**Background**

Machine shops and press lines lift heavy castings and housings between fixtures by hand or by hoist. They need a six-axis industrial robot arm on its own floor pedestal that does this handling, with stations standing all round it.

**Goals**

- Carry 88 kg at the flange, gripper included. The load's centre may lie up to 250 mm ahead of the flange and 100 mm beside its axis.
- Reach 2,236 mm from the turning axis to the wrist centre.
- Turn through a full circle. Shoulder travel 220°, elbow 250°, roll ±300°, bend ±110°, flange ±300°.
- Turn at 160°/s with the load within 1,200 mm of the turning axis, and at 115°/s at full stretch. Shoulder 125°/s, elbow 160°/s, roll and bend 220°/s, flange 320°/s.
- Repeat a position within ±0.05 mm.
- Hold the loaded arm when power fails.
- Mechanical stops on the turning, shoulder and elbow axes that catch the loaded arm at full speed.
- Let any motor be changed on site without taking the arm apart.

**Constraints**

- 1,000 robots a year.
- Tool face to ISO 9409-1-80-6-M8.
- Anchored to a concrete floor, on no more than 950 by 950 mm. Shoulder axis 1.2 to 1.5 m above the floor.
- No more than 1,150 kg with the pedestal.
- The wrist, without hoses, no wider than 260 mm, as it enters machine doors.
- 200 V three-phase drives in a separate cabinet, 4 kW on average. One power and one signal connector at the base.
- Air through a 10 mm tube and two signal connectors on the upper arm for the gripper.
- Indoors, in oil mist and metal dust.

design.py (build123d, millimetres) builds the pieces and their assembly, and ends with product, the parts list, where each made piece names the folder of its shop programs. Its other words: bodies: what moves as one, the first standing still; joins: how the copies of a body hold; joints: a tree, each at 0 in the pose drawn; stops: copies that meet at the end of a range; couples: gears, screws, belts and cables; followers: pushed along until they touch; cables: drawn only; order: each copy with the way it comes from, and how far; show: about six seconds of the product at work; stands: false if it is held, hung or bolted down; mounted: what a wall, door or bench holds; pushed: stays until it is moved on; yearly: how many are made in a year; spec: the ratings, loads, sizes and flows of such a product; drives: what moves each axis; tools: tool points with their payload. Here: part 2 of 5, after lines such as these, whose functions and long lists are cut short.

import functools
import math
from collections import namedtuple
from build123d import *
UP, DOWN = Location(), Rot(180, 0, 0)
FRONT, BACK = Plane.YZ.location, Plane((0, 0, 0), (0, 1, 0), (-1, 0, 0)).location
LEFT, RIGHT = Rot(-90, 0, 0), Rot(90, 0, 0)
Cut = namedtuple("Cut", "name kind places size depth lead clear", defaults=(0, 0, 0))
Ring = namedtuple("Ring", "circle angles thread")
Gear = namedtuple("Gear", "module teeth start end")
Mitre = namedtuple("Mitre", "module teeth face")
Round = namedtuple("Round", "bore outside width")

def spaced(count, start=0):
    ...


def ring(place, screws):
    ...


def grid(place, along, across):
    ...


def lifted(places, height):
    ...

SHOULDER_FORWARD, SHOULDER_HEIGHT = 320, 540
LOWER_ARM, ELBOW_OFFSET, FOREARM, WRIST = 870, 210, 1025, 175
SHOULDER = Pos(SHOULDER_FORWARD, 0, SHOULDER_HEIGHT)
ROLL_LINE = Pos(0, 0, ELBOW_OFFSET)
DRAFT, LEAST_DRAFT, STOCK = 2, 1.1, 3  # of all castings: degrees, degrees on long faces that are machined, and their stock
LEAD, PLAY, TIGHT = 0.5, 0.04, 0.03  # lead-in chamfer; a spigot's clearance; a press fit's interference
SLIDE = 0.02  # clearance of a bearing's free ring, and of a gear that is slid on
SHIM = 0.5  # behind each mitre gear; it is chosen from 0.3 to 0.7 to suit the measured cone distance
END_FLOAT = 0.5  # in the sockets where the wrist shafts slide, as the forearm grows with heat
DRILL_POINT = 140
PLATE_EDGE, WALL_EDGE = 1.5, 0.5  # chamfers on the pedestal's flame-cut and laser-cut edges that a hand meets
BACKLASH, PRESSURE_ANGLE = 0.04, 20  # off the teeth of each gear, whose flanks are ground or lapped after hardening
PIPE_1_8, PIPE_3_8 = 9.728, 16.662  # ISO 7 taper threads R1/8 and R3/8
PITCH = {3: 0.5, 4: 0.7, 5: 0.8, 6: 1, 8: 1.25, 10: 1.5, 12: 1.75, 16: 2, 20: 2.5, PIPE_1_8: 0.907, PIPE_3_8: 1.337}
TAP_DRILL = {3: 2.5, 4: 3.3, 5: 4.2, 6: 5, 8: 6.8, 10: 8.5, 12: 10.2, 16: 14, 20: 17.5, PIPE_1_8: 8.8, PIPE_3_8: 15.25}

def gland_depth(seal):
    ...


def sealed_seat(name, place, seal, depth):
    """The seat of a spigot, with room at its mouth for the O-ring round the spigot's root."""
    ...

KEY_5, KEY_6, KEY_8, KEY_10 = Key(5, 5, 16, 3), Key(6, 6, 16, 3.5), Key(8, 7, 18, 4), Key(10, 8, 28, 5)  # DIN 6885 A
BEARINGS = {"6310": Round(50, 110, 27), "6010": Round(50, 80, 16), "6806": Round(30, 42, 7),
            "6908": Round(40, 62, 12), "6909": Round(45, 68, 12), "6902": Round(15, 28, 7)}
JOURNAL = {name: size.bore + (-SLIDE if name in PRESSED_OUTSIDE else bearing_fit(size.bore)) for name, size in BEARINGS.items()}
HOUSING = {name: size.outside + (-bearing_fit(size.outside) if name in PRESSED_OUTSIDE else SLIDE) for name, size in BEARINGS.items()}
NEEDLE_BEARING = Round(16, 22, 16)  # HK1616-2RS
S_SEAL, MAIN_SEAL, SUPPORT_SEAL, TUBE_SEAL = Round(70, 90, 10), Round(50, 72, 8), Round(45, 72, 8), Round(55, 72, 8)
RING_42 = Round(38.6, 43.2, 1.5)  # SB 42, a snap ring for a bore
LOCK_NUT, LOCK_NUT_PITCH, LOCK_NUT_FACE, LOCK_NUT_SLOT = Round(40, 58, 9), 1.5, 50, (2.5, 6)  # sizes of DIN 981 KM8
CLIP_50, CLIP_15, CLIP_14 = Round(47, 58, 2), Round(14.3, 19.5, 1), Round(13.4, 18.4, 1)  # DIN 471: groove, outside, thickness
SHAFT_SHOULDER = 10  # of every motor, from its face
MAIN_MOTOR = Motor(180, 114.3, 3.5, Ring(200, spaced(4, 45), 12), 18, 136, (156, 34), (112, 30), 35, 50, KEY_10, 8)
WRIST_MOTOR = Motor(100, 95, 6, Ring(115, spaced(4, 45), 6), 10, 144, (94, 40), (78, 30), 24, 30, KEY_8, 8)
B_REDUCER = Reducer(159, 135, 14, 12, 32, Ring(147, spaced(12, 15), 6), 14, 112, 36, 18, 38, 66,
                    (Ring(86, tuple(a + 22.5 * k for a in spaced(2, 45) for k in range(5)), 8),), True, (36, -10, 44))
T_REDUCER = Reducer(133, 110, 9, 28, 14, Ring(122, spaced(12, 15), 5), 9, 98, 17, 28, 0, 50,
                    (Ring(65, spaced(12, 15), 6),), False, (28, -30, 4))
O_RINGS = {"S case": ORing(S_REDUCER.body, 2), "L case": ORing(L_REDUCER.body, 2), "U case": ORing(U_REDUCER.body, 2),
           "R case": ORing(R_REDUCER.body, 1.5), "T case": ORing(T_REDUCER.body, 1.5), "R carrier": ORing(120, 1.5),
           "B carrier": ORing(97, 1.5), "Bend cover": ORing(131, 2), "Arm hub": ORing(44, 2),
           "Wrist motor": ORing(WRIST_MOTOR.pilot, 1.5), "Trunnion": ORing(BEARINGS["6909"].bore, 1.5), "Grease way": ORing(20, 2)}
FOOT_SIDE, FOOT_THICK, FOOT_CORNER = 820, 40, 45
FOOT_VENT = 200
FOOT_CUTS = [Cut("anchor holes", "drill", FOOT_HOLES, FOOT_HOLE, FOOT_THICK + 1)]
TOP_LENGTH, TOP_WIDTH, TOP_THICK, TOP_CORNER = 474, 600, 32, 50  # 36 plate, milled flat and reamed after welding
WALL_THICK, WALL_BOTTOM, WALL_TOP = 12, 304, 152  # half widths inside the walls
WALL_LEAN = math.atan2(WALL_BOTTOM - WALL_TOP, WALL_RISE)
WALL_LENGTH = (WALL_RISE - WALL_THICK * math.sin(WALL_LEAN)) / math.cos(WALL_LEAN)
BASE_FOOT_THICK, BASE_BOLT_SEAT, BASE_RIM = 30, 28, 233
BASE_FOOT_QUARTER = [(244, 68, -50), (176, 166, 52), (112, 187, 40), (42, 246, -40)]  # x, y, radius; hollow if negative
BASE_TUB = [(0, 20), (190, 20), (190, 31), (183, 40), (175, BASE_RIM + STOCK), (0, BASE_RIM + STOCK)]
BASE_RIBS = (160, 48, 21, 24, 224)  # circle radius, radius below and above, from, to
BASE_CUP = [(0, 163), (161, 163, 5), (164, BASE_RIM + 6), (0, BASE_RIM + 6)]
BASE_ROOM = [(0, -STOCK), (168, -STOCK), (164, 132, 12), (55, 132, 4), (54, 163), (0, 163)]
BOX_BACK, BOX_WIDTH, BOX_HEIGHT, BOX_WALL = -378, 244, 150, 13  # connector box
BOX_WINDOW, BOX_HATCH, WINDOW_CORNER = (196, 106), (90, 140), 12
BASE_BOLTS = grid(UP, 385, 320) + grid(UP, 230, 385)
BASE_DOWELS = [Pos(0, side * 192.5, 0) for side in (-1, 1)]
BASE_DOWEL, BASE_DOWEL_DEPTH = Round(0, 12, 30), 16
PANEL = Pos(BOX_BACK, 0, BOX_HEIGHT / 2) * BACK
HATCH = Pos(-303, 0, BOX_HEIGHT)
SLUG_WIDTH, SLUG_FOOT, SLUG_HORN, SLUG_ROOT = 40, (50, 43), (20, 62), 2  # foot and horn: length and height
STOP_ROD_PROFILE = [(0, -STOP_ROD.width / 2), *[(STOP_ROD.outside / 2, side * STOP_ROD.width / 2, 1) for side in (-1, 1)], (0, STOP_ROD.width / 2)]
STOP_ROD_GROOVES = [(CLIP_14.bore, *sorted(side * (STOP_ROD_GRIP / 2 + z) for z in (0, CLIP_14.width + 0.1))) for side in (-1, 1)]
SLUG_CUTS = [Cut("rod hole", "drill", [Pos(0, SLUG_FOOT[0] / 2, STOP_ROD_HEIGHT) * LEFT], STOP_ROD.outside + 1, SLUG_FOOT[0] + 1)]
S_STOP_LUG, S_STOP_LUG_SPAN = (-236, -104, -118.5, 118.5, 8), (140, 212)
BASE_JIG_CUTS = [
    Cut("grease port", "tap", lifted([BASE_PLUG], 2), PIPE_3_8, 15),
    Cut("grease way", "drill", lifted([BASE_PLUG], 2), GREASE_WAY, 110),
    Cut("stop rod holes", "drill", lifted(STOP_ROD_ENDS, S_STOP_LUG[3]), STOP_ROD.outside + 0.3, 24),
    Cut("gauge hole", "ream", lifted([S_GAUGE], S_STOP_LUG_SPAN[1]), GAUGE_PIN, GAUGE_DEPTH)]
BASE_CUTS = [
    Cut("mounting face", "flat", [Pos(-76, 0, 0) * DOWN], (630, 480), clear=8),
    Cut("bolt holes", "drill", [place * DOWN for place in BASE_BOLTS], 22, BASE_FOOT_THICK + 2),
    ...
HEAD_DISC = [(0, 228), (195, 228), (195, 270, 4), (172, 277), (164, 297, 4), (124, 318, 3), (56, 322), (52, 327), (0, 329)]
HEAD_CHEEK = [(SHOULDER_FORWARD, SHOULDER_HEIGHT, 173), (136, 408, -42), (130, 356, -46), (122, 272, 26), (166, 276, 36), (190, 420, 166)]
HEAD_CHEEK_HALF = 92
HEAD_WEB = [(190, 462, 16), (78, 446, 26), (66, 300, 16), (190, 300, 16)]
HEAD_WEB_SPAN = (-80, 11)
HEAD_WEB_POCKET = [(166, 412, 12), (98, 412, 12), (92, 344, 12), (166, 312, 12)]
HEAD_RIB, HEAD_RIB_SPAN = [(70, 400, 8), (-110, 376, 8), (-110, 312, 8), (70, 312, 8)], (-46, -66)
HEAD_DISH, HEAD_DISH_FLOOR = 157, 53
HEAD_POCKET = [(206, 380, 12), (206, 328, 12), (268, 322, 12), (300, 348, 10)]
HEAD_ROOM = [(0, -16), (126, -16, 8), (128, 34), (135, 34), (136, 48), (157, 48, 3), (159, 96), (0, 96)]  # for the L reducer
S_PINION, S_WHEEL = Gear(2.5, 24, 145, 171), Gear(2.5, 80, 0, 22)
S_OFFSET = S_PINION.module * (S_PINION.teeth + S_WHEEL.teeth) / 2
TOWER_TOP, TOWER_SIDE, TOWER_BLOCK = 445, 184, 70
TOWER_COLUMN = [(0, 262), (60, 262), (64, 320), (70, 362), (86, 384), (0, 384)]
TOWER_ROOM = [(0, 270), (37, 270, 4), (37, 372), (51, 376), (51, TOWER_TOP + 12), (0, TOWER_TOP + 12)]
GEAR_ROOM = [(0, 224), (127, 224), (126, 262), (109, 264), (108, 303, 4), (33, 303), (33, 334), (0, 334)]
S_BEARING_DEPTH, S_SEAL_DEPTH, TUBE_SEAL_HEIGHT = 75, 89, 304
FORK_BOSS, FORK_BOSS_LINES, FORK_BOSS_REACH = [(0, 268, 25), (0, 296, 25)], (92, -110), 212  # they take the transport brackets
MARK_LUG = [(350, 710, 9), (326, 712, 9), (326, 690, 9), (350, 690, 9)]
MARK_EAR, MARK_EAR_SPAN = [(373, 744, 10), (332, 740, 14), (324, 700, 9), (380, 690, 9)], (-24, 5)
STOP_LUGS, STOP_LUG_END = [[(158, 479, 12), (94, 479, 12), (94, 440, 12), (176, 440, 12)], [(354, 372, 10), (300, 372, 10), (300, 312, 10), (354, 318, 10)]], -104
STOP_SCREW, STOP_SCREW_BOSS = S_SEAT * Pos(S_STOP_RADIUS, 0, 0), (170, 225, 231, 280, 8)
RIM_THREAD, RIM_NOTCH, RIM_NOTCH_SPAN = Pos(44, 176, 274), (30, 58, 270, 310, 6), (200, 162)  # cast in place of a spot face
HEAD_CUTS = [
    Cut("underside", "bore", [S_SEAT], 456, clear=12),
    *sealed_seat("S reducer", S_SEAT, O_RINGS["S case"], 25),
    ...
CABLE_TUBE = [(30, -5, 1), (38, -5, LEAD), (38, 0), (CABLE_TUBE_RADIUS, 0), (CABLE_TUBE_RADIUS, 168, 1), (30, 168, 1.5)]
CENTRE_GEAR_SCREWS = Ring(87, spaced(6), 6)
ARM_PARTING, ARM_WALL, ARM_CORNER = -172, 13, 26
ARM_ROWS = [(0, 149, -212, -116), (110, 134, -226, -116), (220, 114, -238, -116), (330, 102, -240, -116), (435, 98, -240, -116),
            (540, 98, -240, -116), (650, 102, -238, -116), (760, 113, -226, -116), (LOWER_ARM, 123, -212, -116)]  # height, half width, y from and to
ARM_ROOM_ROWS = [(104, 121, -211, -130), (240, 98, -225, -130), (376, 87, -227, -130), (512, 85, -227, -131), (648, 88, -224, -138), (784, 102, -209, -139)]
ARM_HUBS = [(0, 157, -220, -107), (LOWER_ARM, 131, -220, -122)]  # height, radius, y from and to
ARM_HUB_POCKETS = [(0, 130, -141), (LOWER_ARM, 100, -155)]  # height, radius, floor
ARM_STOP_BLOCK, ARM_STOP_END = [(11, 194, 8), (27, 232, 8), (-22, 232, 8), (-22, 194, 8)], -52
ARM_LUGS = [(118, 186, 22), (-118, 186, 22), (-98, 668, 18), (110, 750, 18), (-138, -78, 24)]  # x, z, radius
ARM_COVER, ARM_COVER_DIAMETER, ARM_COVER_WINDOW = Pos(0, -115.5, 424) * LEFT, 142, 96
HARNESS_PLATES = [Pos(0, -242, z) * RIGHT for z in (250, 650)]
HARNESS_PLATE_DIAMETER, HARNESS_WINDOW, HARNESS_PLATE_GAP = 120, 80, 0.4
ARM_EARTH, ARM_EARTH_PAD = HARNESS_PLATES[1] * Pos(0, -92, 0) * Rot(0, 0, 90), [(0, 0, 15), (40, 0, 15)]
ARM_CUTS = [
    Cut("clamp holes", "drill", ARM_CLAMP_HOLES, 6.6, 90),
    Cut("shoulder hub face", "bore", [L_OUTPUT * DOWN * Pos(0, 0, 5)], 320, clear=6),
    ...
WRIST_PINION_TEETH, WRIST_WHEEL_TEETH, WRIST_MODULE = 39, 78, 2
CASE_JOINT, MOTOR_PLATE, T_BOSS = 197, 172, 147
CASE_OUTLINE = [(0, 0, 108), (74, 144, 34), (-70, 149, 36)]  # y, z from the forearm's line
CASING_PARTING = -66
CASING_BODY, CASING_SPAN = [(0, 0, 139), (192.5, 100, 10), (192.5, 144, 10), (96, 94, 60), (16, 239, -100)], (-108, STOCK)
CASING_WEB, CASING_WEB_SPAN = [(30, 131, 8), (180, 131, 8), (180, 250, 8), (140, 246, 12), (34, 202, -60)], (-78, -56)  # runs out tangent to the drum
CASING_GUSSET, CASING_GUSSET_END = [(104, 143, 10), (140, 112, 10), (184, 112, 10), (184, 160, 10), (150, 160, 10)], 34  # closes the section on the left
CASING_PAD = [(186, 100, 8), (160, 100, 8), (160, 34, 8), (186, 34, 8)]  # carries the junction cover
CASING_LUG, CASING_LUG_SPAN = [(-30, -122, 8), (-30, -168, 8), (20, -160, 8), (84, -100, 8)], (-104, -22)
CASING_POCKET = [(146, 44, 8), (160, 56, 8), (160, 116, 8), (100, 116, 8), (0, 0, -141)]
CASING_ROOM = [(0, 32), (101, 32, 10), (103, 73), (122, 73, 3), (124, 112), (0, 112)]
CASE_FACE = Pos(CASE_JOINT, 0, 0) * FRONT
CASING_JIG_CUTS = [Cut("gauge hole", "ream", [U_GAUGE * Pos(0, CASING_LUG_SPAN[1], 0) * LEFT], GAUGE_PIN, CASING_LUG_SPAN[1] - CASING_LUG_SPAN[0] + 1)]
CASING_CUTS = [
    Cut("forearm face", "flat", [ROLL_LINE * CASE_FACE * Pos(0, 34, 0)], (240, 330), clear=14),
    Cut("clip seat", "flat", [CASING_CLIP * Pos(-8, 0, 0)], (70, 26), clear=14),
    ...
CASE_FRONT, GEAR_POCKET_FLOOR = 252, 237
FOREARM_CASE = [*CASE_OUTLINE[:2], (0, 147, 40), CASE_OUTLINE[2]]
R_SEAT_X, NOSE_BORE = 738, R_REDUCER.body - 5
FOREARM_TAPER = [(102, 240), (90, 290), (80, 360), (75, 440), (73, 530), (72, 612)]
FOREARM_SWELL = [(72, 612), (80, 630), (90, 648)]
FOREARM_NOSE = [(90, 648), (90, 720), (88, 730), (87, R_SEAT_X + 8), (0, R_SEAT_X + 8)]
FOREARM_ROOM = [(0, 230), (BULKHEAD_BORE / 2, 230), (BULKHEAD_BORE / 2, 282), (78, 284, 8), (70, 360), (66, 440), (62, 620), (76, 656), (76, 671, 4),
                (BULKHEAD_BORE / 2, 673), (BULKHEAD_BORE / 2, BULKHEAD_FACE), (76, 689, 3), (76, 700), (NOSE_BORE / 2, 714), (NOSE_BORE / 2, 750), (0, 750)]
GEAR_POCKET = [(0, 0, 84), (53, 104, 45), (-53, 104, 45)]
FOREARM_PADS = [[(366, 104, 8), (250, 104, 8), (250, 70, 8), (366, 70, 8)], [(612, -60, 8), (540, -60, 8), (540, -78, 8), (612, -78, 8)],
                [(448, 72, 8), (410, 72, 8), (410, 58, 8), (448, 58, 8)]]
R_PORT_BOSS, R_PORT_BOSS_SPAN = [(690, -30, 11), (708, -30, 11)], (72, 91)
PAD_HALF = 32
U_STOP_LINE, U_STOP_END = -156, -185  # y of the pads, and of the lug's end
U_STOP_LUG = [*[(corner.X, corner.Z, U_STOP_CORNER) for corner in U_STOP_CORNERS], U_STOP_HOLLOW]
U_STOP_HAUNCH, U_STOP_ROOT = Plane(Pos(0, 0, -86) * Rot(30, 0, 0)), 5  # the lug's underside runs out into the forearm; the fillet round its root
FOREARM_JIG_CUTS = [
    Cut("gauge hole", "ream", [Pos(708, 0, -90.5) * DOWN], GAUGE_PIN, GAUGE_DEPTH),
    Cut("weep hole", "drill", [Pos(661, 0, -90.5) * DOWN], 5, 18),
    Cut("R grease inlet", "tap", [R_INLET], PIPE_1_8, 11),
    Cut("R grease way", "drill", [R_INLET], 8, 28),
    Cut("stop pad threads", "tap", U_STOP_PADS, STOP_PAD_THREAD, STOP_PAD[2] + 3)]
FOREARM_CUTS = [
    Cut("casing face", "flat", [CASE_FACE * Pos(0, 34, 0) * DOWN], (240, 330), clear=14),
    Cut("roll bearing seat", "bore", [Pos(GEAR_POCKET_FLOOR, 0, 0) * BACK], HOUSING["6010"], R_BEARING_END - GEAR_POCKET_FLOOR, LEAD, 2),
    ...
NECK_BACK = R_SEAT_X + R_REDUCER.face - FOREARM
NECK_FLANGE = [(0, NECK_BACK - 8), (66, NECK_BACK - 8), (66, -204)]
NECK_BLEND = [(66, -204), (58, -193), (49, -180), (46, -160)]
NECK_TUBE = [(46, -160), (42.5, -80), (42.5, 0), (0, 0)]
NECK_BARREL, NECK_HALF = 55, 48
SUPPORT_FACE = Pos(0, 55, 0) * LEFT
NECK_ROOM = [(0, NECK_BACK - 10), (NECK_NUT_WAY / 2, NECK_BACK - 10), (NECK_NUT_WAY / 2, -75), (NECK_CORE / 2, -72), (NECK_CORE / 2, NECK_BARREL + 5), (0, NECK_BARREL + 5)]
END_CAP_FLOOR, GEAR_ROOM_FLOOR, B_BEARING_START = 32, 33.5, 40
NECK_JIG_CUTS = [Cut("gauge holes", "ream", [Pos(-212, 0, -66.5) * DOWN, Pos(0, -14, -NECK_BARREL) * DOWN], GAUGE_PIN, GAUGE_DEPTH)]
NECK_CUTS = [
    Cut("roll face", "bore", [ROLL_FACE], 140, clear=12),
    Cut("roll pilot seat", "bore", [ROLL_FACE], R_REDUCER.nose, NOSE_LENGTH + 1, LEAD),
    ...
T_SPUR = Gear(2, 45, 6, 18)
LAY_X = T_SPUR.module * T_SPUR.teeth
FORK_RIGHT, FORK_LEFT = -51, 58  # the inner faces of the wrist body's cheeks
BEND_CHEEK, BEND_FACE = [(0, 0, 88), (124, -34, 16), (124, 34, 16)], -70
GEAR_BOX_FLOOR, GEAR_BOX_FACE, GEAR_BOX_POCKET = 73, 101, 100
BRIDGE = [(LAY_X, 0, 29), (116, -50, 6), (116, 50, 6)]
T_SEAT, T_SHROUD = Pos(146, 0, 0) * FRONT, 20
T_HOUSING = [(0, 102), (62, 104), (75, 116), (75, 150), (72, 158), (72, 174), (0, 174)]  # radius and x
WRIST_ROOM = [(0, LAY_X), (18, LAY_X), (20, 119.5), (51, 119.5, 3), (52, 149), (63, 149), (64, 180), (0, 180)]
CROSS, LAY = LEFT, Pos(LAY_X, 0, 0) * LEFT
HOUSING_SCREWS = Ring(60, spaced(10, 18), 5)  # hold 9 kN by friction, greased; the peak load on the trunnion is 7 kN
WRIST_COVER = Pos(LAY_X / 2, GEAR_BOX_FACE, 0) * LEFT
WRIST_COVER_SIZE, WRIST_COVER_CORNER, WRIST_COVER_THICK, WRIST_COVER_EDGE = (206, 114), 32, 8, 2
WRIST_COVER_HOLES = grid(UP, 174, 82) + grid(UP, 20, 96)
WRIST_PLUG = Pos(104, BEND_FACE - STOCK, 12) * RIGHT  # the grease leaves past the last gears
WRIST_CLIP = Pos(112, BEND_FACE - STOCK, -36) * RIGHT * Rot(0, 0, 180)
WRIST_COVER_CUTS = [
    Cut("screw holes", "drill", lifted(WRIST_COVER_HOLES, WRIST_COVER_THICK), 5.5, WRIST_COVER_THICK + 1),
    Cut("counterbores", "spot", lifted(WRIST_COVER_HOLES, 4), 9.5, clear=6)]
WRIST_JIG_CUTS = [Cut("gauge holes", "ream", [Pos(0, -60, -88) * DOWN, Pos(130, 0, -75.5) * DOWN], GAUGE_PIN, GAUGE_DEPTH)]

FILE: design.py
WRIST_CUTS = [
    Cut("cover face", "flat", [WRIST_COVER], (240, 150), clear=10),
    Cut("gear pockets", "bore", lifted([CROSS, LAY], GEAR_BOX_FACE), GEAR_BOX_POCKET, GEAR_BOX_FACE - GEAR_BOX_FLOOR),
    *sealed_seat("trunnion", CROSS * Pos(0, 0, GEAR_BOX_FLOOR), O_RINGS["Trunnion"], GEAR_BOX_FLOOR - FORK_LEFT + 1),
    Cut("lay shaft seat", "bore", lifted([LAY], GEAR_BOX_FLOOR), BEARINGS["6909"].bore, 65, LEAD),
    Cut("housing threads", "tap", [hole for axis in lifted([CROSS, LAY], GEAR_BOX_FLOOR) for hole in ring(axis, HOUSING_SCREWS)], 5, 9.5),
    Cut("cover threads", "tap", [WRIST_COVER * place for place in WRIST_COVER_HOLES], 5, 14),
    Cut("bend face", "bore", [Pos(0, BEND_FACE, 0) * RIGHT], 180, clear=6),
    Cut("B reducer seat", "bore", [Pos(0, BEND_FACE, 0) * RIGHT], B_REDUCER.body, 20, LEAD),
    Cut("B case threads", "tap", ring(Pos(0, BEND_FACE, 0) * RIGHT, B_REDUCER.case_screws), 6, 13.5),
    Cut("nose", "bore", lifted([T_SEAT], T_SHROUD), 152, clear=10),
    Cut("T flange room", "bore", lifted([T_SEAT], T_SHROUD), T_REDUCER.outside + 2, T_SHROUD),
    *sealed_seat("T reducer", T_SEAT, O_RINGS["T case"], 29.5),
    Cut("mitre room", "bore", lifted([T_SEAT], -29.5), 48, 18),
    Cut("T case threads", "tap", ring(T_SEAT, T_REDUCER.case_screws), 5, 13),
    Cut("clip thread", "tap", [WRIST_CLIP], 6, 11),
    Cut("grease port", "tap", [WRIST_PLUG], PIPE_1_8, 11),
    Cut("grease way", "drill", [WRIST_PLUG], 8, 58)]
BEND_COVER_FLOOR, BEND_COVER_RIM = B_REDUCER.spigot + gland_depth(O_RINGS["Bend cover"]), 19
BEND_PLUG = Pos(0, 0, 37)  # air and spent grease leave the B reducer here
BEND_COVER = [(0, 28), (60, 28), (60, BEND_COVER_FLOOR), (B_REDUCER.body / 2, BEND_COVER_FLOOR), (B_REDUCER.body / 2, 0, LEAD), (80.5, 0),
              (80.5, -13.5, LEAD), (87, -13.5, LEAD), (87, BEND_COVER_RIM, 2), (67, BEND_COVER_RIM), (67, 34, 4), (15, 34),
              (12, BEND_PLUG.position.Z), (0, BEND_PLUG.position.Z)]
FLANGE_THICK = WRIST - T_SEAT.position.X - T_REDUCER.face
FLANGE = [(25, 0, LEAD), (50, 0, LEAD), (50, FLANGE_THICK, 1), (25, FLANGE_THICK, LEAD)]  # ISO 9409-1-80-6-M8
FLANGE_CUTS = [
    Cut("screw holes", "drill", ring(Pos(0, 0, FLANGE_THICK), T_REDUCER.output_screws[0]), 6.6, FLANGE_THICK + 1),
    Cut("counterbores", "spot", ring(Pos(0, 0, 5.5), T_REDUCER.output_screws[0]), 10.5, clear=7),
    Cut("tool threads", "tap", ring(Pos(0, 0, FLANGE_THICK), Ring(80, spaced(6, 30), 8)), 8, FLANGE_THICK + 2.5),
    Cut("tool dowel hole", "ream", [Pos(40, 0, FLANGE_THICK)], 8, FLANGE_THICK + 1)]

# ---------------------------------------------------------------- gears and shafts; radius, z and chamfer
S_SCREW_SEAT = 115
S_PINION_SHAFT = [(17.5, 10, LEAD), (JOURNAL["6310"] / 2, 10, 1), (JOURNAL["6310"] / 2, 75), (30, 75), (30, 77),
                  (S_SEAL.bore / 2, 77, LEAD), (S_SEAL.bore / 2, 93), (32.5, 102), (32.5, 171, LEAD), (8, 171), (8, S_SCREW_SEAT),
                  (4.5, S_SCREW_SEAT), (4.5, 52), (17.5, 52)]
S_CLIP_AT = S_BEARING_DEPTH - BEARINGS["6310"].width - CLIP_50.width
S_PINION_GROOVES = [(CLIP_50.bore, S_CLIP_AT - 0.15, S_CLIP_AT + CLIP_50.width), (52, 117, S_PINION.start)]  # for the circlip and the hob's run-out
S_WHEEL_BLANK = [(37, 3), (50, 3), (50, 0, LEAD), (102.5, 0, LEAD), (102.5, 22, LEAD), (84, 22), (78, 13), (37, 13, LEAD)]
S_WHEEL_CUTS = [Cut("screw holes", "drill", ring(Pos(0, 0, 13), CENTRE_GEAR_SCREWS), 6.6, 11)]
B_PINION, R_PINION = Gear(WRIST_MODULE, WRIST_PINION_TEETH, 29, 43), Gear(WRIST_MODULE, WRIST_PINION_TEETH, 46, 60)  # from the motor's face
PINION_SCREW_SEAT = 37
B_TUBE_START, B_TUBE_END, R_TUBE_START, R_TUBE_END, T_SHAFT_START, T_SHAFT_END = 198, 896, 219, 736, 177.5, 915.5
B_TUBE, R_TUBE = Round(20, 30, B_TUBE_END - B_TUBE_START), Round(38, 50, R_TUBE_END - R_TUBE_START)
T_SHAFT = Round(0, NEEDLE_BEARING.bore, T_SHAFT_END - T_SHAFT_START)  # h6; the running clearance is the bearing's own
B_TUBE_BODY, R_TUBE_BODY, SEAL_LEAD = 34, TUBE_SEAL.bore, 4
SLIDING_END, SPLINE_LENGTH, SPLINE_MODULE = 42, 28, 0.8
# A needle bearing deep in the bend tube steadies the T shaft, which then whirls at over twice its top speed, and shuts the gap between the two.
NEEDLE_DEPTH = 230
B_TUBE_CUTS = [Cut("bearing way", "drill", [Pos(0, 0, B_TUBE.width)], NEEDLE_BEARING.outside + 0.5, NEEDLE_DEPTH - 2),
               Cut("bearing seat", "ream", [Pos(0, 0, B_TUBE.width)], NEEDLE_BEARING.outside - 0.02, NEEDLE_DEPTH + NEEDLE_BEARING.width + 1)]
# The sliding ends are splined and chamfered, so that they find their sockets unseen: B enters first, then R; T is pushed in from the motor's end.
B_SPLINE, R_SPLINE = (Gear(SPLINE_MODULE, teeth, tube.width - SPLINE_LENGTH, tube.width) for tube, teeth in ((B_TUBE, 38), (R_TUBE, 64)))
T_SPLINE, T_FRONT_SPLINE = (Gear(SPLINE_MODULE, 17, start, start + SPLINE_LENGTH) for start in (0, T_SHAFT.width - SPLINE_LENGTH))
B_SOCKET_BORE, R_SOCKET_BORE, T_SOCKET_BORE = (SPLINE_MODULE * (spline.teeth - 1.5) / 2 for spline in (B_SPLINE, R_SPLINE, T_SPLINE))
B_TUBE_KEY, R_TUBE_KEY = 10, 23
R_TUBE_BEARING, R_TUBE_RELIEF = 4, 13  # from its mouth: the bend tube's bearing, and the length that the wheel does not grip
B_WHEEL, R_WHEEL = Gear(WRIST_MODULE, WRIST_WHEEL_TEETH, 4, 16), Gear(WRIST_MODULE, WRIST_WHEEL_TEETH, 0, 12)
B_WHEEL_BORE, R_WHEEL_BORE = ((JOURNAL[name] - TIGHT) / 2 for name in ("6806", "6010"))
B_WHEEL_HUB = 19
B_WHEEL_SPACER = Round(B_TUBE.outside + 0.1, B_TUBE_BODY, R_TUBE_START + R_TUBE_BEARING - B_TUBE_START - B_WHEEL_HUB)  # from the hub to the bearing's inner ring
B_WHEEL_BLANK = [(B_WHEEL_BORE, 0, LEAD), (24, 0, LEAD), (24, 4), (80, 4, LEAD), (80, 16, LEAD), (24, 16), (24, B_WHEEL_HUB, LEAD), (B_WHEEL_BORE, B_WHEEL_HUB, LEAD)]
# The cone on the R wheel's hub turns inside the lugs of the DIN 472 circlip, which leave 66.5 across.
R_WHEEL_BLANK = [(R_WHEEL_BORE, 0, LEAD), (80, 0, LEAD), (80, 12, LEAD), (34, 12), (34, 25), (29.5, 32), (R_WHEEL_BORE, 32, LEAD)]
T_SPUR_BORE = (JOURNAL["6902"] + SLIDE) / 2
T_SPUR_BLANK = [(T_SPUR_BORE, 0, 0.3), (11.5, 0), (13, 1.5), (13, 6), (47, 6, LEAD), (47, 18, LEAD), (T_SPUR_BORE, 18, 0.3)]
T_SPUR_CUTS = [Cut("puller holes", "drill", ring(Pos(0, 0, T_SPUR.end), Ring(54, spaced(2, 90), 10)), 10, 13)]
COUPLING_LENGTH = 40
# The shaft coupling slides onto its key. A screw through its web clamps it, a shim, both inner rings and their spacer against the mitre's head.
COUPLING_WEB, COUPLING_SOCKET = (21.5, 25), (30, 47)
COUPLING = [(T_SPUR_BORE, 0, LEAD), (13, 0, 1.2), (13, COUPLING_SOCKET[1], 1), (T_SOCKET_BORE, COUPLING_SOCKET[1], 2),
            (T_SOCKET_BORE, COUPLING_WEB[1]), (2.75, COUPLING_WEB[1]), (2.75, COUPLING_WEB[0]), (T_SPUR_BORE, COUPLING_WEB[0])]
COUPLING_CHIP_ROOM = (16.4, COUPLING_SOCKET[0] - 3, COUPLING_SOCKET[0])  # diameter, from, to
SOCKET_FLOOR = WRIST_MOTOR.shaft_length - SHAFT_SHOULDER + END_FLOAT
MOTOR_COUPLING = [(WRIST_MOTOR.shaft / 2, 0, LEAD), (18, 0, LEAD), (18, COUPLING_LENGTH, 1), (T_SOCKET_BORE, COUPLING_LENGTH, 2),
                  (T_SOCKET_BORE, SOCKET_FLOOR), (WRIST_MOTOR.shaft / 2, SOCKET_FLOOR)]
SET_SCREW = Pos(-18, 0, 10) * BACK
MOTOR_COUPLING_CUTS = [Cut("set screw thread", "tap", [SET_SCREW], 5, 8)]
# A mitre gear's z runs back from the apex of its cone.
T_MITRE, B_MITRE = Mitre(2.5, 16, 7.5), Mitre(2.5, 24, 7.5)
MITRE_BEARINGS, MITRE_HUB, MITRE_KEY, MITRE_CLIP = (26, 71), 78, 87.5, 96 + SHIM
MITRE_JOURNAL, MITRE_SEAT, B_JOURNAL, TRUNNION = JOURNAL["6902"] / 2, HOUSING["6902"] / 2, JOURNAL["6908"] / 2, JOURNAL["6909"] / 2
MITRE_HEAD = [(9.5, 24), (9.5, MITRE_BEARINGS[0] - SHIM)]
MITRE_SHAFT = [*MITRE_HEAD, (MITRE_JOURNAL, MITRE_HEAD[1][1]), (MITRE_JOURNAL, 99.5, LEAD), (0, 99.5)]
T_SHANK, B_SHANK = BEARINGS["6902"].bore, 20
MITRE_SHAFT_CUTS = [Cut("end thread", "tap", [Pos(0, 0, MITRE_SHAFT[-1][1])], 5, 10)]
MITRE_SPACER = Round(T_SHANK + 0.1, 19, MITRE_BEARINGS[1] - MITRE_BEARINGS[0] - BEARINGS["6902"].width)
# The input mitres slide into their reducers, and a screw through each draws it onto its shim.
T_INPUT_KEY, T_INPUT_END, T_INPUT_SEAT = 38, 48.5, 19
B_INPUT_KEY, B_INPUT_END, B_INPUT_SEAT = 57, 72, 30
T_INPUT_MITRE = [*MITRE_HEAD, ((T_SHANK - SLIDE) / 2, MITRE_HEAD[1][1]), ((T_SHANK - SLIDE) / 2, T_INPUT_END, LEAD),
                 (2.75, T_INPUT_END), (2.75, T_INPUT_SEAT), (4.75, T_INPUT_SEAT)]
B_INPUT_SHOULDER, B_DRIVE_SHOULDER = 40 - SHIM, B_BEARING_START - SHIM
B_INPUT_MITRE = [(15, 34), (15, B_INPUT_SHOULDER), ((B_SHANK - SLIDE) / 2, B_INPUT_SHOULDER), ((B_SHANK - SLIDE) / 2, B_INPUT_END, LEAD),
                 (3.3, B_INPUT_END), (3.3, B_INPUT_SEAT), (5.5, B_INPUT_SEAT)]
B_INPUT_THREAD, T_INPUT_THREAD = (Pos(0, 0, 10), 6, 15), (Pos(0, 0, -6.5) * DOWN, 5, 10.5)  # in the floor of the input's bore: place, size, depth
B_SOCKET, B_DRIVE_END = FOREARM - B_TUBE_END - END_FLOAT, 154
# A lock nut holds the B drive mitre in its bearings. With the T shaft drawn and the R reducer off, a deep socket undoes it, and the mitre comes out forward.
B_BEARING_END = B_BEARING_START + 2 * BEARINGS["6908"].width
NUT_SPACER = Round(LOCK_NUT.bore + 0.1, 46, 13)
B_THREAD_RELIEF, B_THREAD_END, B_TAIL = (37.7, 72, 76), 88.5, 19
MITRE_SHOULDER = MITRE_BEARINGS[1] - PLAY  # the outer rings keep this end float, so that clamping the inner ones loads no ball
MITRE_BORE = [(MITRE_SEAT, MITRE_SHOULDER), (12.5, MITRE_SHOULDER), (12.5, 33), (MITRE_SEAT, 33)]
B_DRIVE_MITRE = [(22.5, 34), (22.5, B_DRIVE_SHOULDER), (B_JOURNAL, B_DRIVE_SHOULDER), (B_JOURNAL, B_THREAD_RELIEF[1] + 1), (LOCK_NUT.bore / 2, B_THREAD_RELIEF[2] - 1),
                 (LOCK_NUT.bore / 2, B_THREAD_END), (B_TAIL, B_THREAD_END + 1), (B_TAIL, B_DRIVE_END, LEAD),
                 (B_SOCKET_BORE, B_DRIVE_END, 2), (B_SOCKET_BORE, B_SOCKET), (14.3, B_SOCKET - 1), (14.3, MITRE_HUB + 1), (MITRE_SEAT, MITRE_HUB + 1),
                 *MITRE_BORE, (MITRE_SEAT, 25.5, 0.3), (24, 25.5)]
B_CHIP_ROOM = (33, B_SOCKET, B_SOCKET + 3)  # diameter, from, to
R_RING_GROOVE = (RING_42.outside, R_TUBE_BEARING - RING_42.width - 0.1, R_TUBE_BEARING)
PINION_HOUSING = [(MITRE_SEAT, 26, 0.3), (TRUNNION, 26, 1), (TRUNNION, GEAR_BOX_FLOOR), (36, GEAR_BOX_FLOOR), (36, MITRE_HUB, LEAD),
                  (MITRE_SEAT, MITRE_HUB, 0.3), *MITRE_BORE]
HOUSING_SCREW_SEAT = MITRE_HUB - 1
PINION_HOUSING_CUTS = [Cut("screw seats", "spot", ring(Pos(0, 0, HOUSING_SCREW_SEAT), HOUSING_SCREWS), 9.5, clear=2),
                       Cut("screw holes", "drill", ring(Pos(0, 0, MITRE_HUB), HOUSING_SCREWS), 5.5, 6)]


# ================================================================ features that many pieces share
def chamfered(points):
    """The corners of a closed profile; one with a third number is chamfered by it."""
    corners = []
    for before, point, after in zip([points[-1], *points], points, [*points[1:], points[0]]):
        if len(point) == 2:
            corners.append(point)
            continue
        for other in (before, after):
            share = point[2] / math.dist(point[:2], other[:2])
            corners.append((point[0] + share * (other[0] - point[0]), point[1] + share * (other[1] - point[1])))
    return corners


def turned(profile):
    with BuildPart() as part:
        with BuildSketch(Plane.XZ):
            with BuildLine():
                Polyline(*chamfered(profile), close=True)
            make_face()
        revolve(axis=Axis.Z)
    return part.part


def sleeve(bore, outside, start, end):
    return turned([(bore / 2, start), (outside / 2, start), (outside / 2, end), (bore / 2, end)])


def outline(circles):
    """A sketch of tangents and arcs, anticlockwise round circles (x, y, radius); a negative radius is a hollow."""
    tangents = []
    for (ax, ay, ar), (bx, by, br) in zip(circles, [*circles[1:], circles[0]]):
        angle = math.atan2(by - ay, bx - ax) - math.acos((ar - br) / math.hypot(bx - ax, by - ay))
        normal = Vector(math.cos(angle), math.sin(angle))
        tangents.append((Vector(ax, ay) + normal * ar, Vector(bx, by) + normal * br))
    with BuildSketch() as sketch:
        with BuildLine():
            for (start, end), (following, _) in zip(tangents, [*tangents[1:], tangents[0]]):
                Line(start, end)
                TangentArc(end, following, tangent=end - start)
        make_face()
    return sketch.sketch


def oblong(x0, x1, y0, y1, radius):
    return [(x0 + radius, y0 + radius, radius), (x1 - radius, y0 + radius, radius), (x1 - radius, y1 - radius, radius), (x0 + radius, y1 - radius, radius)]


def boss(circles, height, edge=0, draft=DRAFT):
    """A cast prism on z = 0, with draft and a rounded top edge."""
    with BuildPart() as part:
        with BuildSketch():
            if len(circles) > 1:
                add(outline(circles))
            else:
                with Locations(circles[0][:2]):
                    Circle(circles[0][2])
        extrude(amount=height, taper=draft)
        if edge:
            fillet(part.faces().sort_by(Axis.Z)[-1].edges(), edge)
    return part.part


def left_boss(circles, start, end, edge=0, draft=DRAFT):
    """A boss of an outline in x and z that rises from y = start to y = end, either way."""
    if end < start:
        return Pos(0, start, 0) * RIGHT * boss(circles, start - end, edge, draft)
    return Pos(0, start, 0) * LEFT * boss([(x, -z, r) for x, z, r in reversed(circles)], end - start, edge, draft)


def slab(circles, right, left, parting=0, edge=0, draft=DRAFT):
    """A cast body of an outline in x and z, with draft both ways from the parting."""
    with BuildPart() as part:
        add(left_boss(circles, parting, right, edge, draft))
        add(left_boss(circles, parting, left, edge, draft))
    return part.part


def draft_ends(start, end, parting=0):
    """Trims the casting that is being built to two places along x, with end faces that lean in from the parting."""
    add(slab(oblong(start, end, -200, 260, 10), -120, 120, parting, draft=LEAST_DRAFT), mode=Mode.INTERSECT)


def drill_tip(diameter):
    return diameter / 2 / math.tan(math.radians(DRILL_POINT / 2))


def pilot_hole(cut):
    """Diameter and depth of the hole that is drilled for a cut."""
    if cut.kind == "tap":
        return TAP_DRILL[cut.size], cut.depth + 2 * PITCH[cut.size]
    if cut.kind == "ream":
        return cut.size - 0.15, cut.depth + 1
    return cut.size, cut.depth


def cutter(cut):
    """The room that a cut takes away."""
    if cut.kind in ("flat", "slot"):
        with BuildPart() as room:
            with BuildSketch(Plane.XY.offset(-cut.depth)):
                if cut.kind == "flat":
                    RectangleRounded(*cut.size, 10)
                else:
                    SlotOverall(*cut.size)
            extrude(amount=cut.depth + cut.clear)
        return room.part
    if cut.kind == "gland":
        return sleeve(*cut.size, -cut.depth, cut.clear)
    radius = cut.size / 2
    if cut.kind in ("bore", "groove", "spot"):
        mouth = [(radius, -cut.lead), (radius + cut.lead + cut.clear, cut.clear)] if cut.lead else [(radius, cut.clear)]
        return turned([(0, -cut.depth), (radius, -cut.depth), *mouth, (0, cut.clear)])
    drill, depth = pilot_hole(cut)
    end = [(drill / 2, -depth), (drill / 2, -cut.depth), (radius, -cut.depth)] if cut.kind == "tap" else [(radius, -depth)]
    return turned([(0, -depth - drill_tip(drill)), *end, (radius, cut.clear), (0, cut.clear)])


def machine(cuts):
    """Takes a list of machined features from the part that is being built."""
    faces = [[cut] for cut in cuts if cut.kind == "flat"]
    seats, holes = ([cut for cut in cuts if cut.kind in kinds] for kinds in (("slot", "bore", "groove", "gland", "spot"), ("drill", "tap", "ream")))
    for together in (*faces, seats, holes):
        rooms = [(cut.places, cutter(cut)) for cut in together]
        if rooms:
            add([place * room for places, room in rooms for place in places], mode=Mode.SUBTRACT)


def key_place(diameter, z, key):
    """The floor of a key's seat in a shaft along z; the seat faces x."""
    return Pos(diameter / 2 - key.sunk, 0, z) * Rot(0, 90, 0)


def key_seats(diameter, heights, key):
    return [Cut("key seats", "slot", lifted([key_place(diameter, z, key) for z in heights], key.sunk), (key.length, key.width), key.sunk, clear=1)]


def keyway_reach(diameter, key):
    return diameter / 2 + key.height - key.sunk + 0.3


def keyway(diameter, key, start, end):
    """Cuts a hub's keyway, toward x, in the part that is being built."""
    with Locations((0, 0, start)):
        Box(keyway_reach(diameter, key), key.width, end - start, align=(Align.MIN, Align.CENTER, Align.MIN), mode=Mode.SUBTRACT)


def flank_point(module, teeth, radius):
    """A point on the involute flank of a tooth gap that is centred on x."""
    pitch = module * teeth / 2
    pressure = math.radians(PRESSURE_ANGLE)
    roll = math.acos(min(1, pitch * math.cos(pressure) / radius))
    angle = math.pi / 2 / teeth + BACKLASH / 2 / pitch + math.tan(roll) - roll - math.tan(pressure) + pressure
    return radius * math.cos(angle), radius * math.sin(angle)


def tooth_gaps(gear):
    """All gaps of a spur gear; a tooth stands on x."""
    pitch = gear.module * gear.teeth / 2
    flank = [flank_point(gear.module, gear.teeth, pitch + gear.module * k) for k in (-1.25, -0.7, 0.1, 1.2)]
    other = [(x, -y) for x, y in flank]
    with BuildSketch() as gap:
        with BuildLine():
            Polyline(flank[1], flank[0], other[0], other[1])
            ThreePointArc(*other[1:])
            Line(other[-1], flank[-1])
            ThreePointArc(*flank[1:])
        make_face()
    with BuildPart() as cut:
        extrude(gap.sketch, amount=gear.end - gear.start + 2)
    return [Pos(0, 0, gear.start - 1) * Rot(0, 0, angle) * cut.part for angle in spaced(gear.teeth, 180 / gear.teeth)]


def spline_outline(spline):
    """The section of a spline's socket: the shaft's teeth at their full thickness."""
    pitch, flank = spline.module * spline.teeth / 2, []
    for k in (-0.9, -0.5, 0, 0.6, 1.2):
        x, y = flank_point(spline.module, spline.teeth, pitch + spline.module * k)
        flank.append((math.hypot(x, y), math.pi / spline.teeth + BACKLASH / 2 / pitch - math.atan2(y, x)))
    tooth = [(radius, -half) for radius, half in flank] + flank[::-1]
    return [(radius * math.cos(math.radians(turn) + half), radius * math.sin(math.radians(turn) + half)) for turn in spaced(spline.teeth) for radius, half in tooth]


def spline_socket(spline, start, end):
    with BuildPart() as room:
        with BuildSketch(Plane.XY.offset(start)):
            Polygon(*spline_outline(spline), align=None)
        extrude(amount=end - start)
    return room.part


def spline_neck(spline):
    """The groove behind a spline in which the hob runs out: diameter, from, to."""
    start = spline.end - SLIDING_END if spline.start else spline.end
    return spline.module * (spline.teeth - 2.75), start, start + SLIDING_END - SPLINE_LENGTH


def outer_groove(diameter, start, end):
    """Cuts a groove round the part that is being built."""
    add(sleeve(diameter, diameter + 20, start, end), mode=Mode.SUBTRACT)


def mitre_flank(mitre):
    """Root, pitch and tip points of one flank at the heel, for a gap that is centred on x (Tredgold's equivalent spur gear)."""
    radius = mitre.module * mitre.teeth / 2
    cone = radius * math.sqrt(2)
    points = [flank_point(mitre.module, mitre.teeth * math.sqrt(2), cone + mitre.module * k) for k in (-1.2, 0, 1.15)]
    return [Vector(radius + (x - cone) / math.sqrt(2), y, radius - (x - cone) / math.sqrt(2)) for x, y in points]


def mitre_blank(mitre, shank):
    """The turned profile of a mitre gear: toe, tip cone and back cone, then its shank."""
    radius, addendum = mitre.module * mitre.teeth / 2, mitre.module / math.sqrt(2)
    toe = 1 - mitre.face / (radius * math.sqrt(2))
    front, back = round(toe * (radius - addendum), 2), shank[0][1]
    return [(shank[-1][0], front), (toe * (radius + addendum), front), (radius + addendum, radius - addendum), (2 * radius - back, back), *shank]


def mitre_gaps(mitre):
    """All gaps of a mitre gear, running toward its apex; a tooth stands on x."""
    sections = []
    for share in (0.5, 1.1):
        flank = [point * share for point in mitre_flank(mitre)]
        other = [Vector(point.X, -point.Y, point.Z) for point in flank]
        sections.append(Wire([Edge.make_three_point_arc(*flank), Edge.make_line(flank[2], other[2]),
                              Edge.make_three_point_arc(*other[::-1]), Edge.make_line(other[0], flank[0])]))
    gap = Solid.make_loft(sections, ruled=True)
    return [Rot(0, 0, angle) * gap for angle in spaced(mitre.teeth, 180 / mitre.teeth)]


# ================================================================ pedestal
def make_pedestal_foot():
    with BuildPart() as foot:
        with BuildSketch() as plate:
            Rectangle(FOOT_SIDE, FOOT_SIDE)
            chamfer(plate.vertices(), FOOT_CORNER)
            Circle(FOOT_VENT / 2, mode=Mode.SUBTRACT)
        extrude(amount=FOOT_THICK)
        chamfer(foot.faces().sort_by(Axis.Z)[-1].outer_wire().edges(), PLATE_EDGE)
        machine(FOOT_CUTS)
    return foot.part


def pedestal_wall(overlap):
    bottom = WALL_BOTTOM + overlap
    top = bottom - WALL_LENGTH * math.sin(WALL_LEAN)
    with BuildPart() as wall:
        with BuildSketch():
            Polygon((-bottom, 0), (bottom, 0), (top, WALL_LENGTH), (-top, WALL_LENGTH), align=None)
        extrude(amount=WALL_THICK)
    return wall.part


def make_pedestal_front():
    with BuildPart() as front:
        add(pedestal_wall(WALL_THICK))
        chamfer(front.faces().sort_by(Axis.Z)[-1].edges().filter_by(Axis.X, reverse=True), WALL_EDGE)
    return front.part


def make_pedestal_side():
    return pedestal_wall(-0.6)  # root gap of the corner welds


TOP_CUTS = [
    Cut("base threads", "tap", BASE_BOLTS, 20, TOP_THICK + 5),
    Cut("lifting eye threads", "tap", grid(UP, 340, 540), 12, TOP_THICK + 4)]
TOP_DOWEL_CUTS = [Cut("dowel holes", "ream", BASE_DOWELS, BASE_DOWEL.outside, BASE_DOWEL_DEPTH)]

def make_pedestal_top():
    with BuildPart() as top:
        with BuildSketch() as plate:
            Rectangle(TOP_LENGTH, TOP_WIDTH)
            chamfer(plate.vertices(), TOP_CORNER)
        extrude(amount=-TOP_THICK)
        chamfer(top.edges().filter_by(Plane.XY), PLATE_EDGE)
        machine(TOP_CUTS + TOP_DOWEL_CUTS)
    return top.part


# ================================================================ castings: the outer body with its stock, the cored room, then the machining
def base_body():
    quarter = BASE_FOOT_QUARTER
    half = quarter + [(-x, y, r) for x, y, r in reversed(quarter)]
    circle, below, above, start, end = BASE_RIBS
    with BuildPart() as body:
        with Locations((0, 0, -STOCK)):
            add(boss(half + [(-x, -y, r) for x, y, r in half], BASE_FOOT_THICK + STOCK, 7))
            add(boss(oblong(BOX_BACK - 5.5, -120, -BOX_WIDTH / 2, BOX_WIDTH / 2, 14), BOX_HEIGHT + 1, 5, LEAST_DRAFT))
        with Locations(HATCH * Pos(0, 0, -6)):
            add(boss(oblong(-66, 78, -91, 91, 10), 6 + STOCK))
        with Locations((0, 0, S_STOP_LUG_SPAN[0])):
            add(boss(oblong(*S_STOP_LUG), S_STOP_LUG_SPAN[1] - S_STOP_LUG_SPAN[0], 3, LEAST_DRAFT))
        add(turned(BASE_TUB))
        with PolarLocations(circle, 4, 45):
            add(turned([(0, start), (below, start), (above, end), (0, end)]))
        add(turned(BASE_CUP), mode=Mode.SUBTRACT)
    return body.part


def base_room():
    with BuildPart() as room:
        add(turned(BASE_ROOM))
        with BuildSketch(Plane(PANEL).offset(-18)):
            with Locations((0, 4)):
                RectangleRounded(BOX_WIDTH - 2 * BOX_WALL - 8, BOX_HEIGHT - 2 * BOX_WALL - 6, 12)
        extrude(amount=-250)
        with BuildSketch(Plane(PANEL).offset(12)):
            RectangleRounded(*BOX_WINDOW, WINDOW_CORNER)
        extrude(amount=-40)
        with BuildSketch(Plane(HATCH).offset(STOCK)):
            RectangleRounded(*BOX_HATCH, WINDOW_CORNER)
        extrude(amount=-40)
    return room.part


def make_base():
    with BuildPart() as base:
        add(base_body())
        add(base_room(), mode=Mode.SUBTRACT)
        machine(BASE_CUTS + BASE_JIG_CUTS)
    return base.part


def head_body():
    half = TOWER_SIDE / 2
    with BuildPart() as body:
        add(turned(HEAD_DISC))
        add(slab(oblong(-220, 220, 230, 360, 10), -200, 200, draft=LEAST_DRAFT), mode=Mode.INTERSECT)
        add(left_boss(HEAD_RIB, *HEAD_RIB_SPAN, 5))
        add(slab(HEAD_CHEEK, -HEAD_CHEEK_HALF, HEAD_CHEEK_HALF, edge=6))
        add(slab(HEAD_WEB, *HEAD_WEB_SPAN, edge=3))
        add(Pos(-S_OFFSET, 0, 0) * turned(TOWER_COLUMN))
        add(slab(oblong(-S_OFFSET - half, -S_OFFSET + half, TOWER_TOP - TOWER_BLOCK, TOWER_TOP + 7, 14), -half, half, edge=9))
        for x in FORK_BOSS_LINES:
            add(Pos(x, 0, 0) * slab(FORK_BOSS, -FORK_BOSS_REACH - STOCK, FORK_BOSS_REACH + STOCK))
        add(slab(MARK_LUG, -84, 4, edge=3))
        for lug in STOP_LUGS:
            add(slab(lug, STOP_LUG_END, 4, edge=3))
        add(slab(MARK_EAR, *MARK_EAR_SPAN, edge=3))
        add(slab(oblong(*STOP_SCREW_BOSS), -25, 25, edge=4))
        add(left_boss([(SHOULDER_FORWARD, SHOULDER_HEIGHT, HEAD_DISH)], HEAD_CHEEK_HALF + 1, HEAD_DISH_FLOOR, 10), mode=Mode.SUBTRACT)
        add(left_boss(HEAD_POCKET, HEAD_CHEEK_HALF + 1, 20, 5), mode=Mode.SUBTRACT)
        add(left_boss(oblong(*RIM_NOTCH), *RIM_NOTCH_SPAN, 4), mode=Mode.SUBTRACT)
        for pocket in (HEAD_POCKET, HEAD_WEB_POCKET):
            add(left_boss(pocket, STOP_LUG_END - 1, -14, 5), mode=Mode.SUBTRACT)
    return body.part


def head_room():
    with BuildPart() as room:
        add(turned(GEAR_ROOM))
        add(Pos(-S_OFFSET, 0, 0) * turned(TOWER_ROOM))
        add(SHOULDER * RIGHT * turned(HEAD_ROOM))
    return room.part


def make_turning_head():
    with BuildPart() as head:
        add(head_body())
        add(head_room(), mode=Mode.SUBTRACT)
        machine(HEAD_CUTS)
    return head.part


def arm_beam(rows, corner):
    """A loft through rounded sections that lean in both ways from the parting."""
    slope = math.tan(math.radians(DRAFT))
    with BuildPart() as beam:
        for height, half, right, left in rows:
            side = [(half - slope * (ARM_PARTING - right), right), (half, ARM_PARTING), (half - slope * (left - ARM_PARTING), left)]
            with BuildSketch(Plane.XY.offset(height)) as section:
                Polygon(*side, *[(-x, y) for x, y in reversed(side)], align=None)
                fillet([v for v in section.vertices() if abs(v.Y - ARM_PARTING) > 1], corner)
        loft()
    return beam.part


def arm_body():
    with BuildPart() as body:
        add(arm_beam(ARM_ROWS, ARM_CORNER))
        for height, radius, right, left in ARM_HUBS:
            add(slab([(0, height, radius)], right, left, ARM_PARTING, 8))
        for lug in ARM_LUGS:
            add(slab([lug], -196, -127, ARM_PARTING, 6))
        add(left_boss(ARM_STOP_BLOCK, -122, ARM_STOP_END, 4))
        add(ARM_COVER * Pos(0, 0, -8) * boss([(0, 0, ARM_COVER_DIAMETER / 2 + 2)], 8 + STOCK))
        for plate in HARNESS_PLATES:
            add(plate * Pos(0, 0, -18) * boss([(0, 0, HARNESS_PLATE_DIAMETER / 2 + 3)], 18 + STOCK))
        add(ARM_EARTH * Pos(0, 0, -8) * boss(ARM_EARTH_PAD, 8 + STOCK))
    return body.part


def arm_room():
    with BuildPart() as room:
        add(arm_beam(ARM_ROOM_ROWS, ARM_CORNER - ARM_WALL))
        for height, radius, floor in ARM_HUB_POCKETS:
            add(left_boss([(0, height, radius + 18)], -240, -120), mode=Mode.SUBTRACT)
            add(left_boss([(0, height, radius)], -240, floor, 6))
        add(ARM_COVER * sleeve(0, ARM_COVER_WINDOW, -30, STOCK))
        for plate in HARNESS_PLATES:
            add(plate * sleeve(0, HARNESS_WINDOW, -40, STOCK))
    return room.part


def make_lower_arm():
    with BuildPart() as arm:
        add(arm_body())
        add(arm_room(), mode=Mode.SUBTRACT)
        machine(ARM_CUTS)
    return arm.part


def gear_case(circles, start, end, parting):
    """The wrist gears' case between two places along the forearm."""
    with BuildPart() as case:
        with BuildSketch(Plane.YZ.offset(start - 1)):
            add(outline(circles))
        extrude(amount=end - start + 2)
        draft_ends(start, end, parting)
    return case.part


def casing_body():
    half = WRIST_MOTOR.square / 2 + 2
    with BuildPart() as body:
        add(slab(CASING_BODY, *CASING_SPAN, CASING_PARTING, 6, LEAST_DRAFT))
        add(ROLL_LINE * gear_case(CASE_OUTLINE, MOTOR_PLATE - 6, CASE_JOINT + 5.5, CASING_PARTING))
        add(slab(CASING_WEB, *CASING_WEB_SPAN, CASING_PARTING, 4))
        add(left_boss(CASING_GUSSET, CASING_PARTING, CASING_GUSSET_END, 5))
        add(slab(oblong(T_BOSS - 7, CASE_JOINT - 8, ELBOW_OFFSET - half - 4, ELBOW_OFFSET + half + 2, 8), CASING_PARTING - 4, half, CASING_PARTING))
        add(slab(CASING_PAD, *CASING_SPAN, CASING_PARTING, 2))
        add(slab(CASING_LUG, *CASING_LUG_SPAN, CASING_PARTING, 4))
    return body.part


def casing_room():
    with BuildPart() as room:
        add(RIGHT * turned(CASING_ROOM))
        add(left_boss(CASING_POCKET, CASING_SPAN[0] - 4, -22, 4))
    return room.part


def make_elbow_casing():
    with BuildPart() as casing:
        add(casing_body())
        add(casing_room(), mode=Mode.SUBTRACT)
        machine(CASING_CUTS + CASING_JIG_CUTS)
    return casing.part


def u_stop_lug():
    with BuildPart() as lug:
        add(left_boss(U_STOP_LUG, 0, U_STOP_END, 4, LEAST_DRAFT))
        split(bisect_by=U_STOP_HAUNCH)
    return lug.part


def forearm_body():
    with BuildPart() as body:
        with BuildSketch(Plane.ZX):
            with BuildLine():
                Spline(*FOREARM_TAPER)
                Spline(*FOREARM_SWELL, tangents=((0, 1), (0, 1)))
                Polyline(*FOREARM_NOSE, (0, FOREARM_TAPER[0][1]), FOREARM_TAPER[0])
            make_face()
        revolve(axis=Axis.X)
        draft_ends(CASE_JOINT, R_SEAT_X + 4)
        add(gear_case(FOREARM_CASE, CASE_JOINT - 5, CASE_FRONT, 0))
        for pad in FOREARM_PADS:
            add(slab(pad, -PAD_HALF, PAD_HALF, edge=4))
        add(left_boss(R_PORT_BOSS, *R_PORT_BOSS_SPAN, 3))
        add(u_stop_lug())
        fillet(body.edges(Select.NEW), U_STOP_ROOT)
    return body.part


def forearm_room():
    with BuildPart() as room:
        add(FRONT * turned(FOREARM_ROOM))
        add(CASE_FACE * Pos(0, 0, -10) * boss(GEAR_POCKET, GEAR_POCKET_FLOOR - CASE_JOINT + 10, 3, LEAST_DRAFT))
    return room.part


def make_forearm():
    with BuildPart() as forearm:
        add(forearm_body())
        add(forearm_room(), mode=Mode.SUBTRACT)
        machine(FOREARM_CUTS + FOREARM_JIG_CUTS)
    return forearm.part


def neck_body():
    with BuildPart() as body:
        with BuildSketch(Plane.ZX):
            with BuildLine():
                Polyline(*NECK_TUBE, *NECK_FLANGE)
                Spline(*NECK_BLEND, tangents=((0, 1), (-0.04, 1)))
            make_face()
        revolve(axis=Axis.X)
        draft_ends(NECK_BACK - 4, NECK_BARREL)
        add(slab([(0, 0, NECK_BARREL)], -NECK_HALF - STOCK, SUPPORT_FACE.position.Y + STOCK, edge=3))
    return body.part


def neck_room():
    with BuildPart() as room:
        add(FRONT * turned(NECK_ROOM))
    return room.part


def make_wrist_neck():
    with BuildPart() as neck:
        add(neck_body())
        add(neck_room(), mode=Mode.SUBTRACT)
        machine(NECK_CUTS + NECK_JIG_CUTS)
    return neck.part


def wrist_body():
    length, width = (size / 2 + 2 for size in WRIST_COVER_SIZE)
    with BuildPart() as body:
        add(FRONT * turned(T_HOUSING))
        draft_ends(0, T_SEAT.position.X + T_SHROUD + 4)
        add(slab(BRIDGE, FORK_RIGHT - 2, FORK_LEFT + 2))
        add(left_boss(BEND_CHEEK, FORK_RIGHT, BEND_FACE - STOCK, 3))
        add(left_boss(oblong(LAY_X / 2 - length, LAY_X / 2 + length, -width, width, WRIST_COVER_CORNER + 2), FORK_LEFT, GEAR_BOX_FACE + STOCK))
        for x in (0, LAY_X):
            add(left_boss([(x, 0, GEAR_BOX_POCKET / 2 - 9)], GEAR_BOX_FACE + STOCK, GEAR_BOX_FLOOR + STOCK, 4), mode=Mode.SUBTRACT)
        add(left_boss([(0, 0, B_REDUCER.body / 2 - 8)], BEND_FACE - STOCK, FORK_RIGHT), mode=Mode.SUBTRACT)
    return body.part


def wrist_room():
    with BuildPart() as room:
        add(FRONT * turned(WRIST_ROOM))
        add(LAY * turned([(0, -40), (19.5, -40, 4), (19.5, 56, 4), (0, 56)]))
    return room.part


def make_wrist_body():
    with BuildPart() as wrist:
        add(wrist_body())
        add(wrist_room(), mode=Mode.SUBTRACT)
        machine(WRIST_CUTS + WRIST_JIG_CUTS)
    return wrist.part


# ================================================================ covers and the flange
def make_wrist_cover():
    with BuildPart() as cover:
        with BuildSketch():
            RectangleRounded(*WRIST_COVER_SIZE, WRIST_COVER_CORNER)
        extrude(amount=WRIST_COVER_THICK)
        chamfer(cover.faces().sort_by(Axis.Z)[-1].edges(), WRIST_COVER_EDGE)
        machine(WRIST_COVER_CUTS)
    return cover.part


BEND_COVER_CUTS = [Cut("screw holes", "drill", ring(Pos(0, 0, BEND_COVER_RIM), B_REDUCER.case_screws), 6.6, BEND_COVER_RIM + 1),
                   Cut("grease outlet", "tap", [BEND_PLUG], PIPE_1_8, 11)]


def turned_and_drilled(profile, cuts):
    with BuildPart() as part:
        add(turned(profile))
        machine(cuts)
    return part.part


def make_bend_cover():
    return turned_and_drilled(BEND_COVER, BEND_COVER_CUTS)


def make_tool_flange():
    return turned_and_drilled(FLANGE, FLANGE_CUTS)


def make_pinion_housing():
    return turned_and_drilled(PINION_HOUSING, PINION_HOUSING_CUTS)


def make_stop_slug():
    with BuildPart() as slug:
        with BuildSketch(Plane.YZ) as side:
            for size in (SLUG_FOOT, SLUG_HORN):
                Rectangle(*size, align=(Align.CENTER, Align.MIN))
            fillet(side.vertices().group_by(Axis.Y)[1].sort_by(Axis.X)[1:3], SLUG_ROOT)
        extrude(amount=SLUG_WIDTH / 2, both=True)
        machine(SLUG_CUTS)
    return slug.part


def make_stop_rod():
    with BuildPart() as rod:
        add(turned(STOP_ROD_PROFILE))
        for groove in STOP_ROD_GROOVES:
            outer_groove(*groove)
    return rod.part


def spacer_profile(size):
    return [(size.bore / 2, 0, 0.3), (size.outside / 2, 0, 0.3), (size.outside / 2, size.width, 0.3), (size.bore / 2, size.width, 0.3)]


def make_b_wheel_spacer():
    return turned(spacer_profile(B_WHEEL_SPACER))


def make_mitre_spacer():
    return turned(spacer_profile(MITRE_SPACER))


def make_nut_spacer():
    return turned(spacer_profile(NUT_SPACER))


def make_cable_tube():
    return turned(CABLE_TUBE)


# ================================================================ gears and shafts
def make_s_pinion_shaft():
    with BuildPart() as shaft:
        add(turned(S_PINION_SHAFT))
        for groove in S_PINION_GROOVES:
            outer_groove(*groove)
        add(tooth_gaps(S_PINION), mode=Mode.SUBTRACT)
        keyway(MAIN_MOTOR.shaft, KEY_10, SHAFT_SHOULDER, SHAFT_SHOULDER + KEY_10.length + 4)
    return shaft.part


def make_s_centre_gear():
    with BuildPart() as gear:
        add(turned(S_WHEEL_BLANK))
        add(tooth_gaps(S_WHEEL), mode=Mode.SUBTRACT)
        machine(S_WHEEL_CUTS)
    return gear.part


def pinion_blank(gear):
    """A wrist motor's pinion: an axial screw draws it onto the shaft's shoulder."""
    tip, hub, bore, floor = gear.module * (gear.teeth + 2) / 2, 18, WRIST_MOTOR.shaft / 2, WRIST_MOTOR.shaft_length + 2
    return [(bore, SHAFT_SHOULDER, LEAD), (hub, SHAFT_SHOULDER, 1), (hub, gear.start), (tip, gear.start, LEAD), (tip, gear.end, LEAD),
            (7, gear.end), (7, PINION_SCREW_SEAT), (4.5, PINION_SCREW_SEAT), (4.5, floor), (bore, floor)]


def keyed_gear(blank, gear, shaft, key, start, end):
    with BuildPart() as part:
        add(turned(blank))
        add(tooth_gaps(gear), mode=Mode.SUBTRACT)
        keyway(shaft, key, start, end)
    return part.part


def make_r_pinion():
    return keyed_gear(pinion_blank(R_PINION), R_PINION, WRIST_MOTOR.shaft, KEY_8, SHAFT_SHOULDER, WRIST_MOTOR.shaft_length)


def make_b_pinion():
    return keyed_gear(pinion_blank(B_PINION), B_PINION, WRIST_MOTOR.shaft, KEY_8, SHAFT_SHOULDER, WRIST_MOTOR.shaft_length)


def make_r_wheel():
    return keyed_gear(R_WHEEL_BLANK, R_WHEEL, R_TUBE.outside, KEY_6, 0, R_WHEEL_BLANK[-1][1])


def make_b_wheel():
    return keyed_gear(B_WHEEL_BLANK, B_WHEEL, B_TUBE.outside, KEY_6, 0, B_WHEEL_BLANK[-1][1])


def make_t_spur_gear():
    with BuildPart() as gear:
        add(keyed_gear(T_SPUR_BLANK, T_SPUR, T_SHANK, KEY_5, 0, T_SPUR.end))
        machine(T_SPUR_CUTS)
    return gear.part
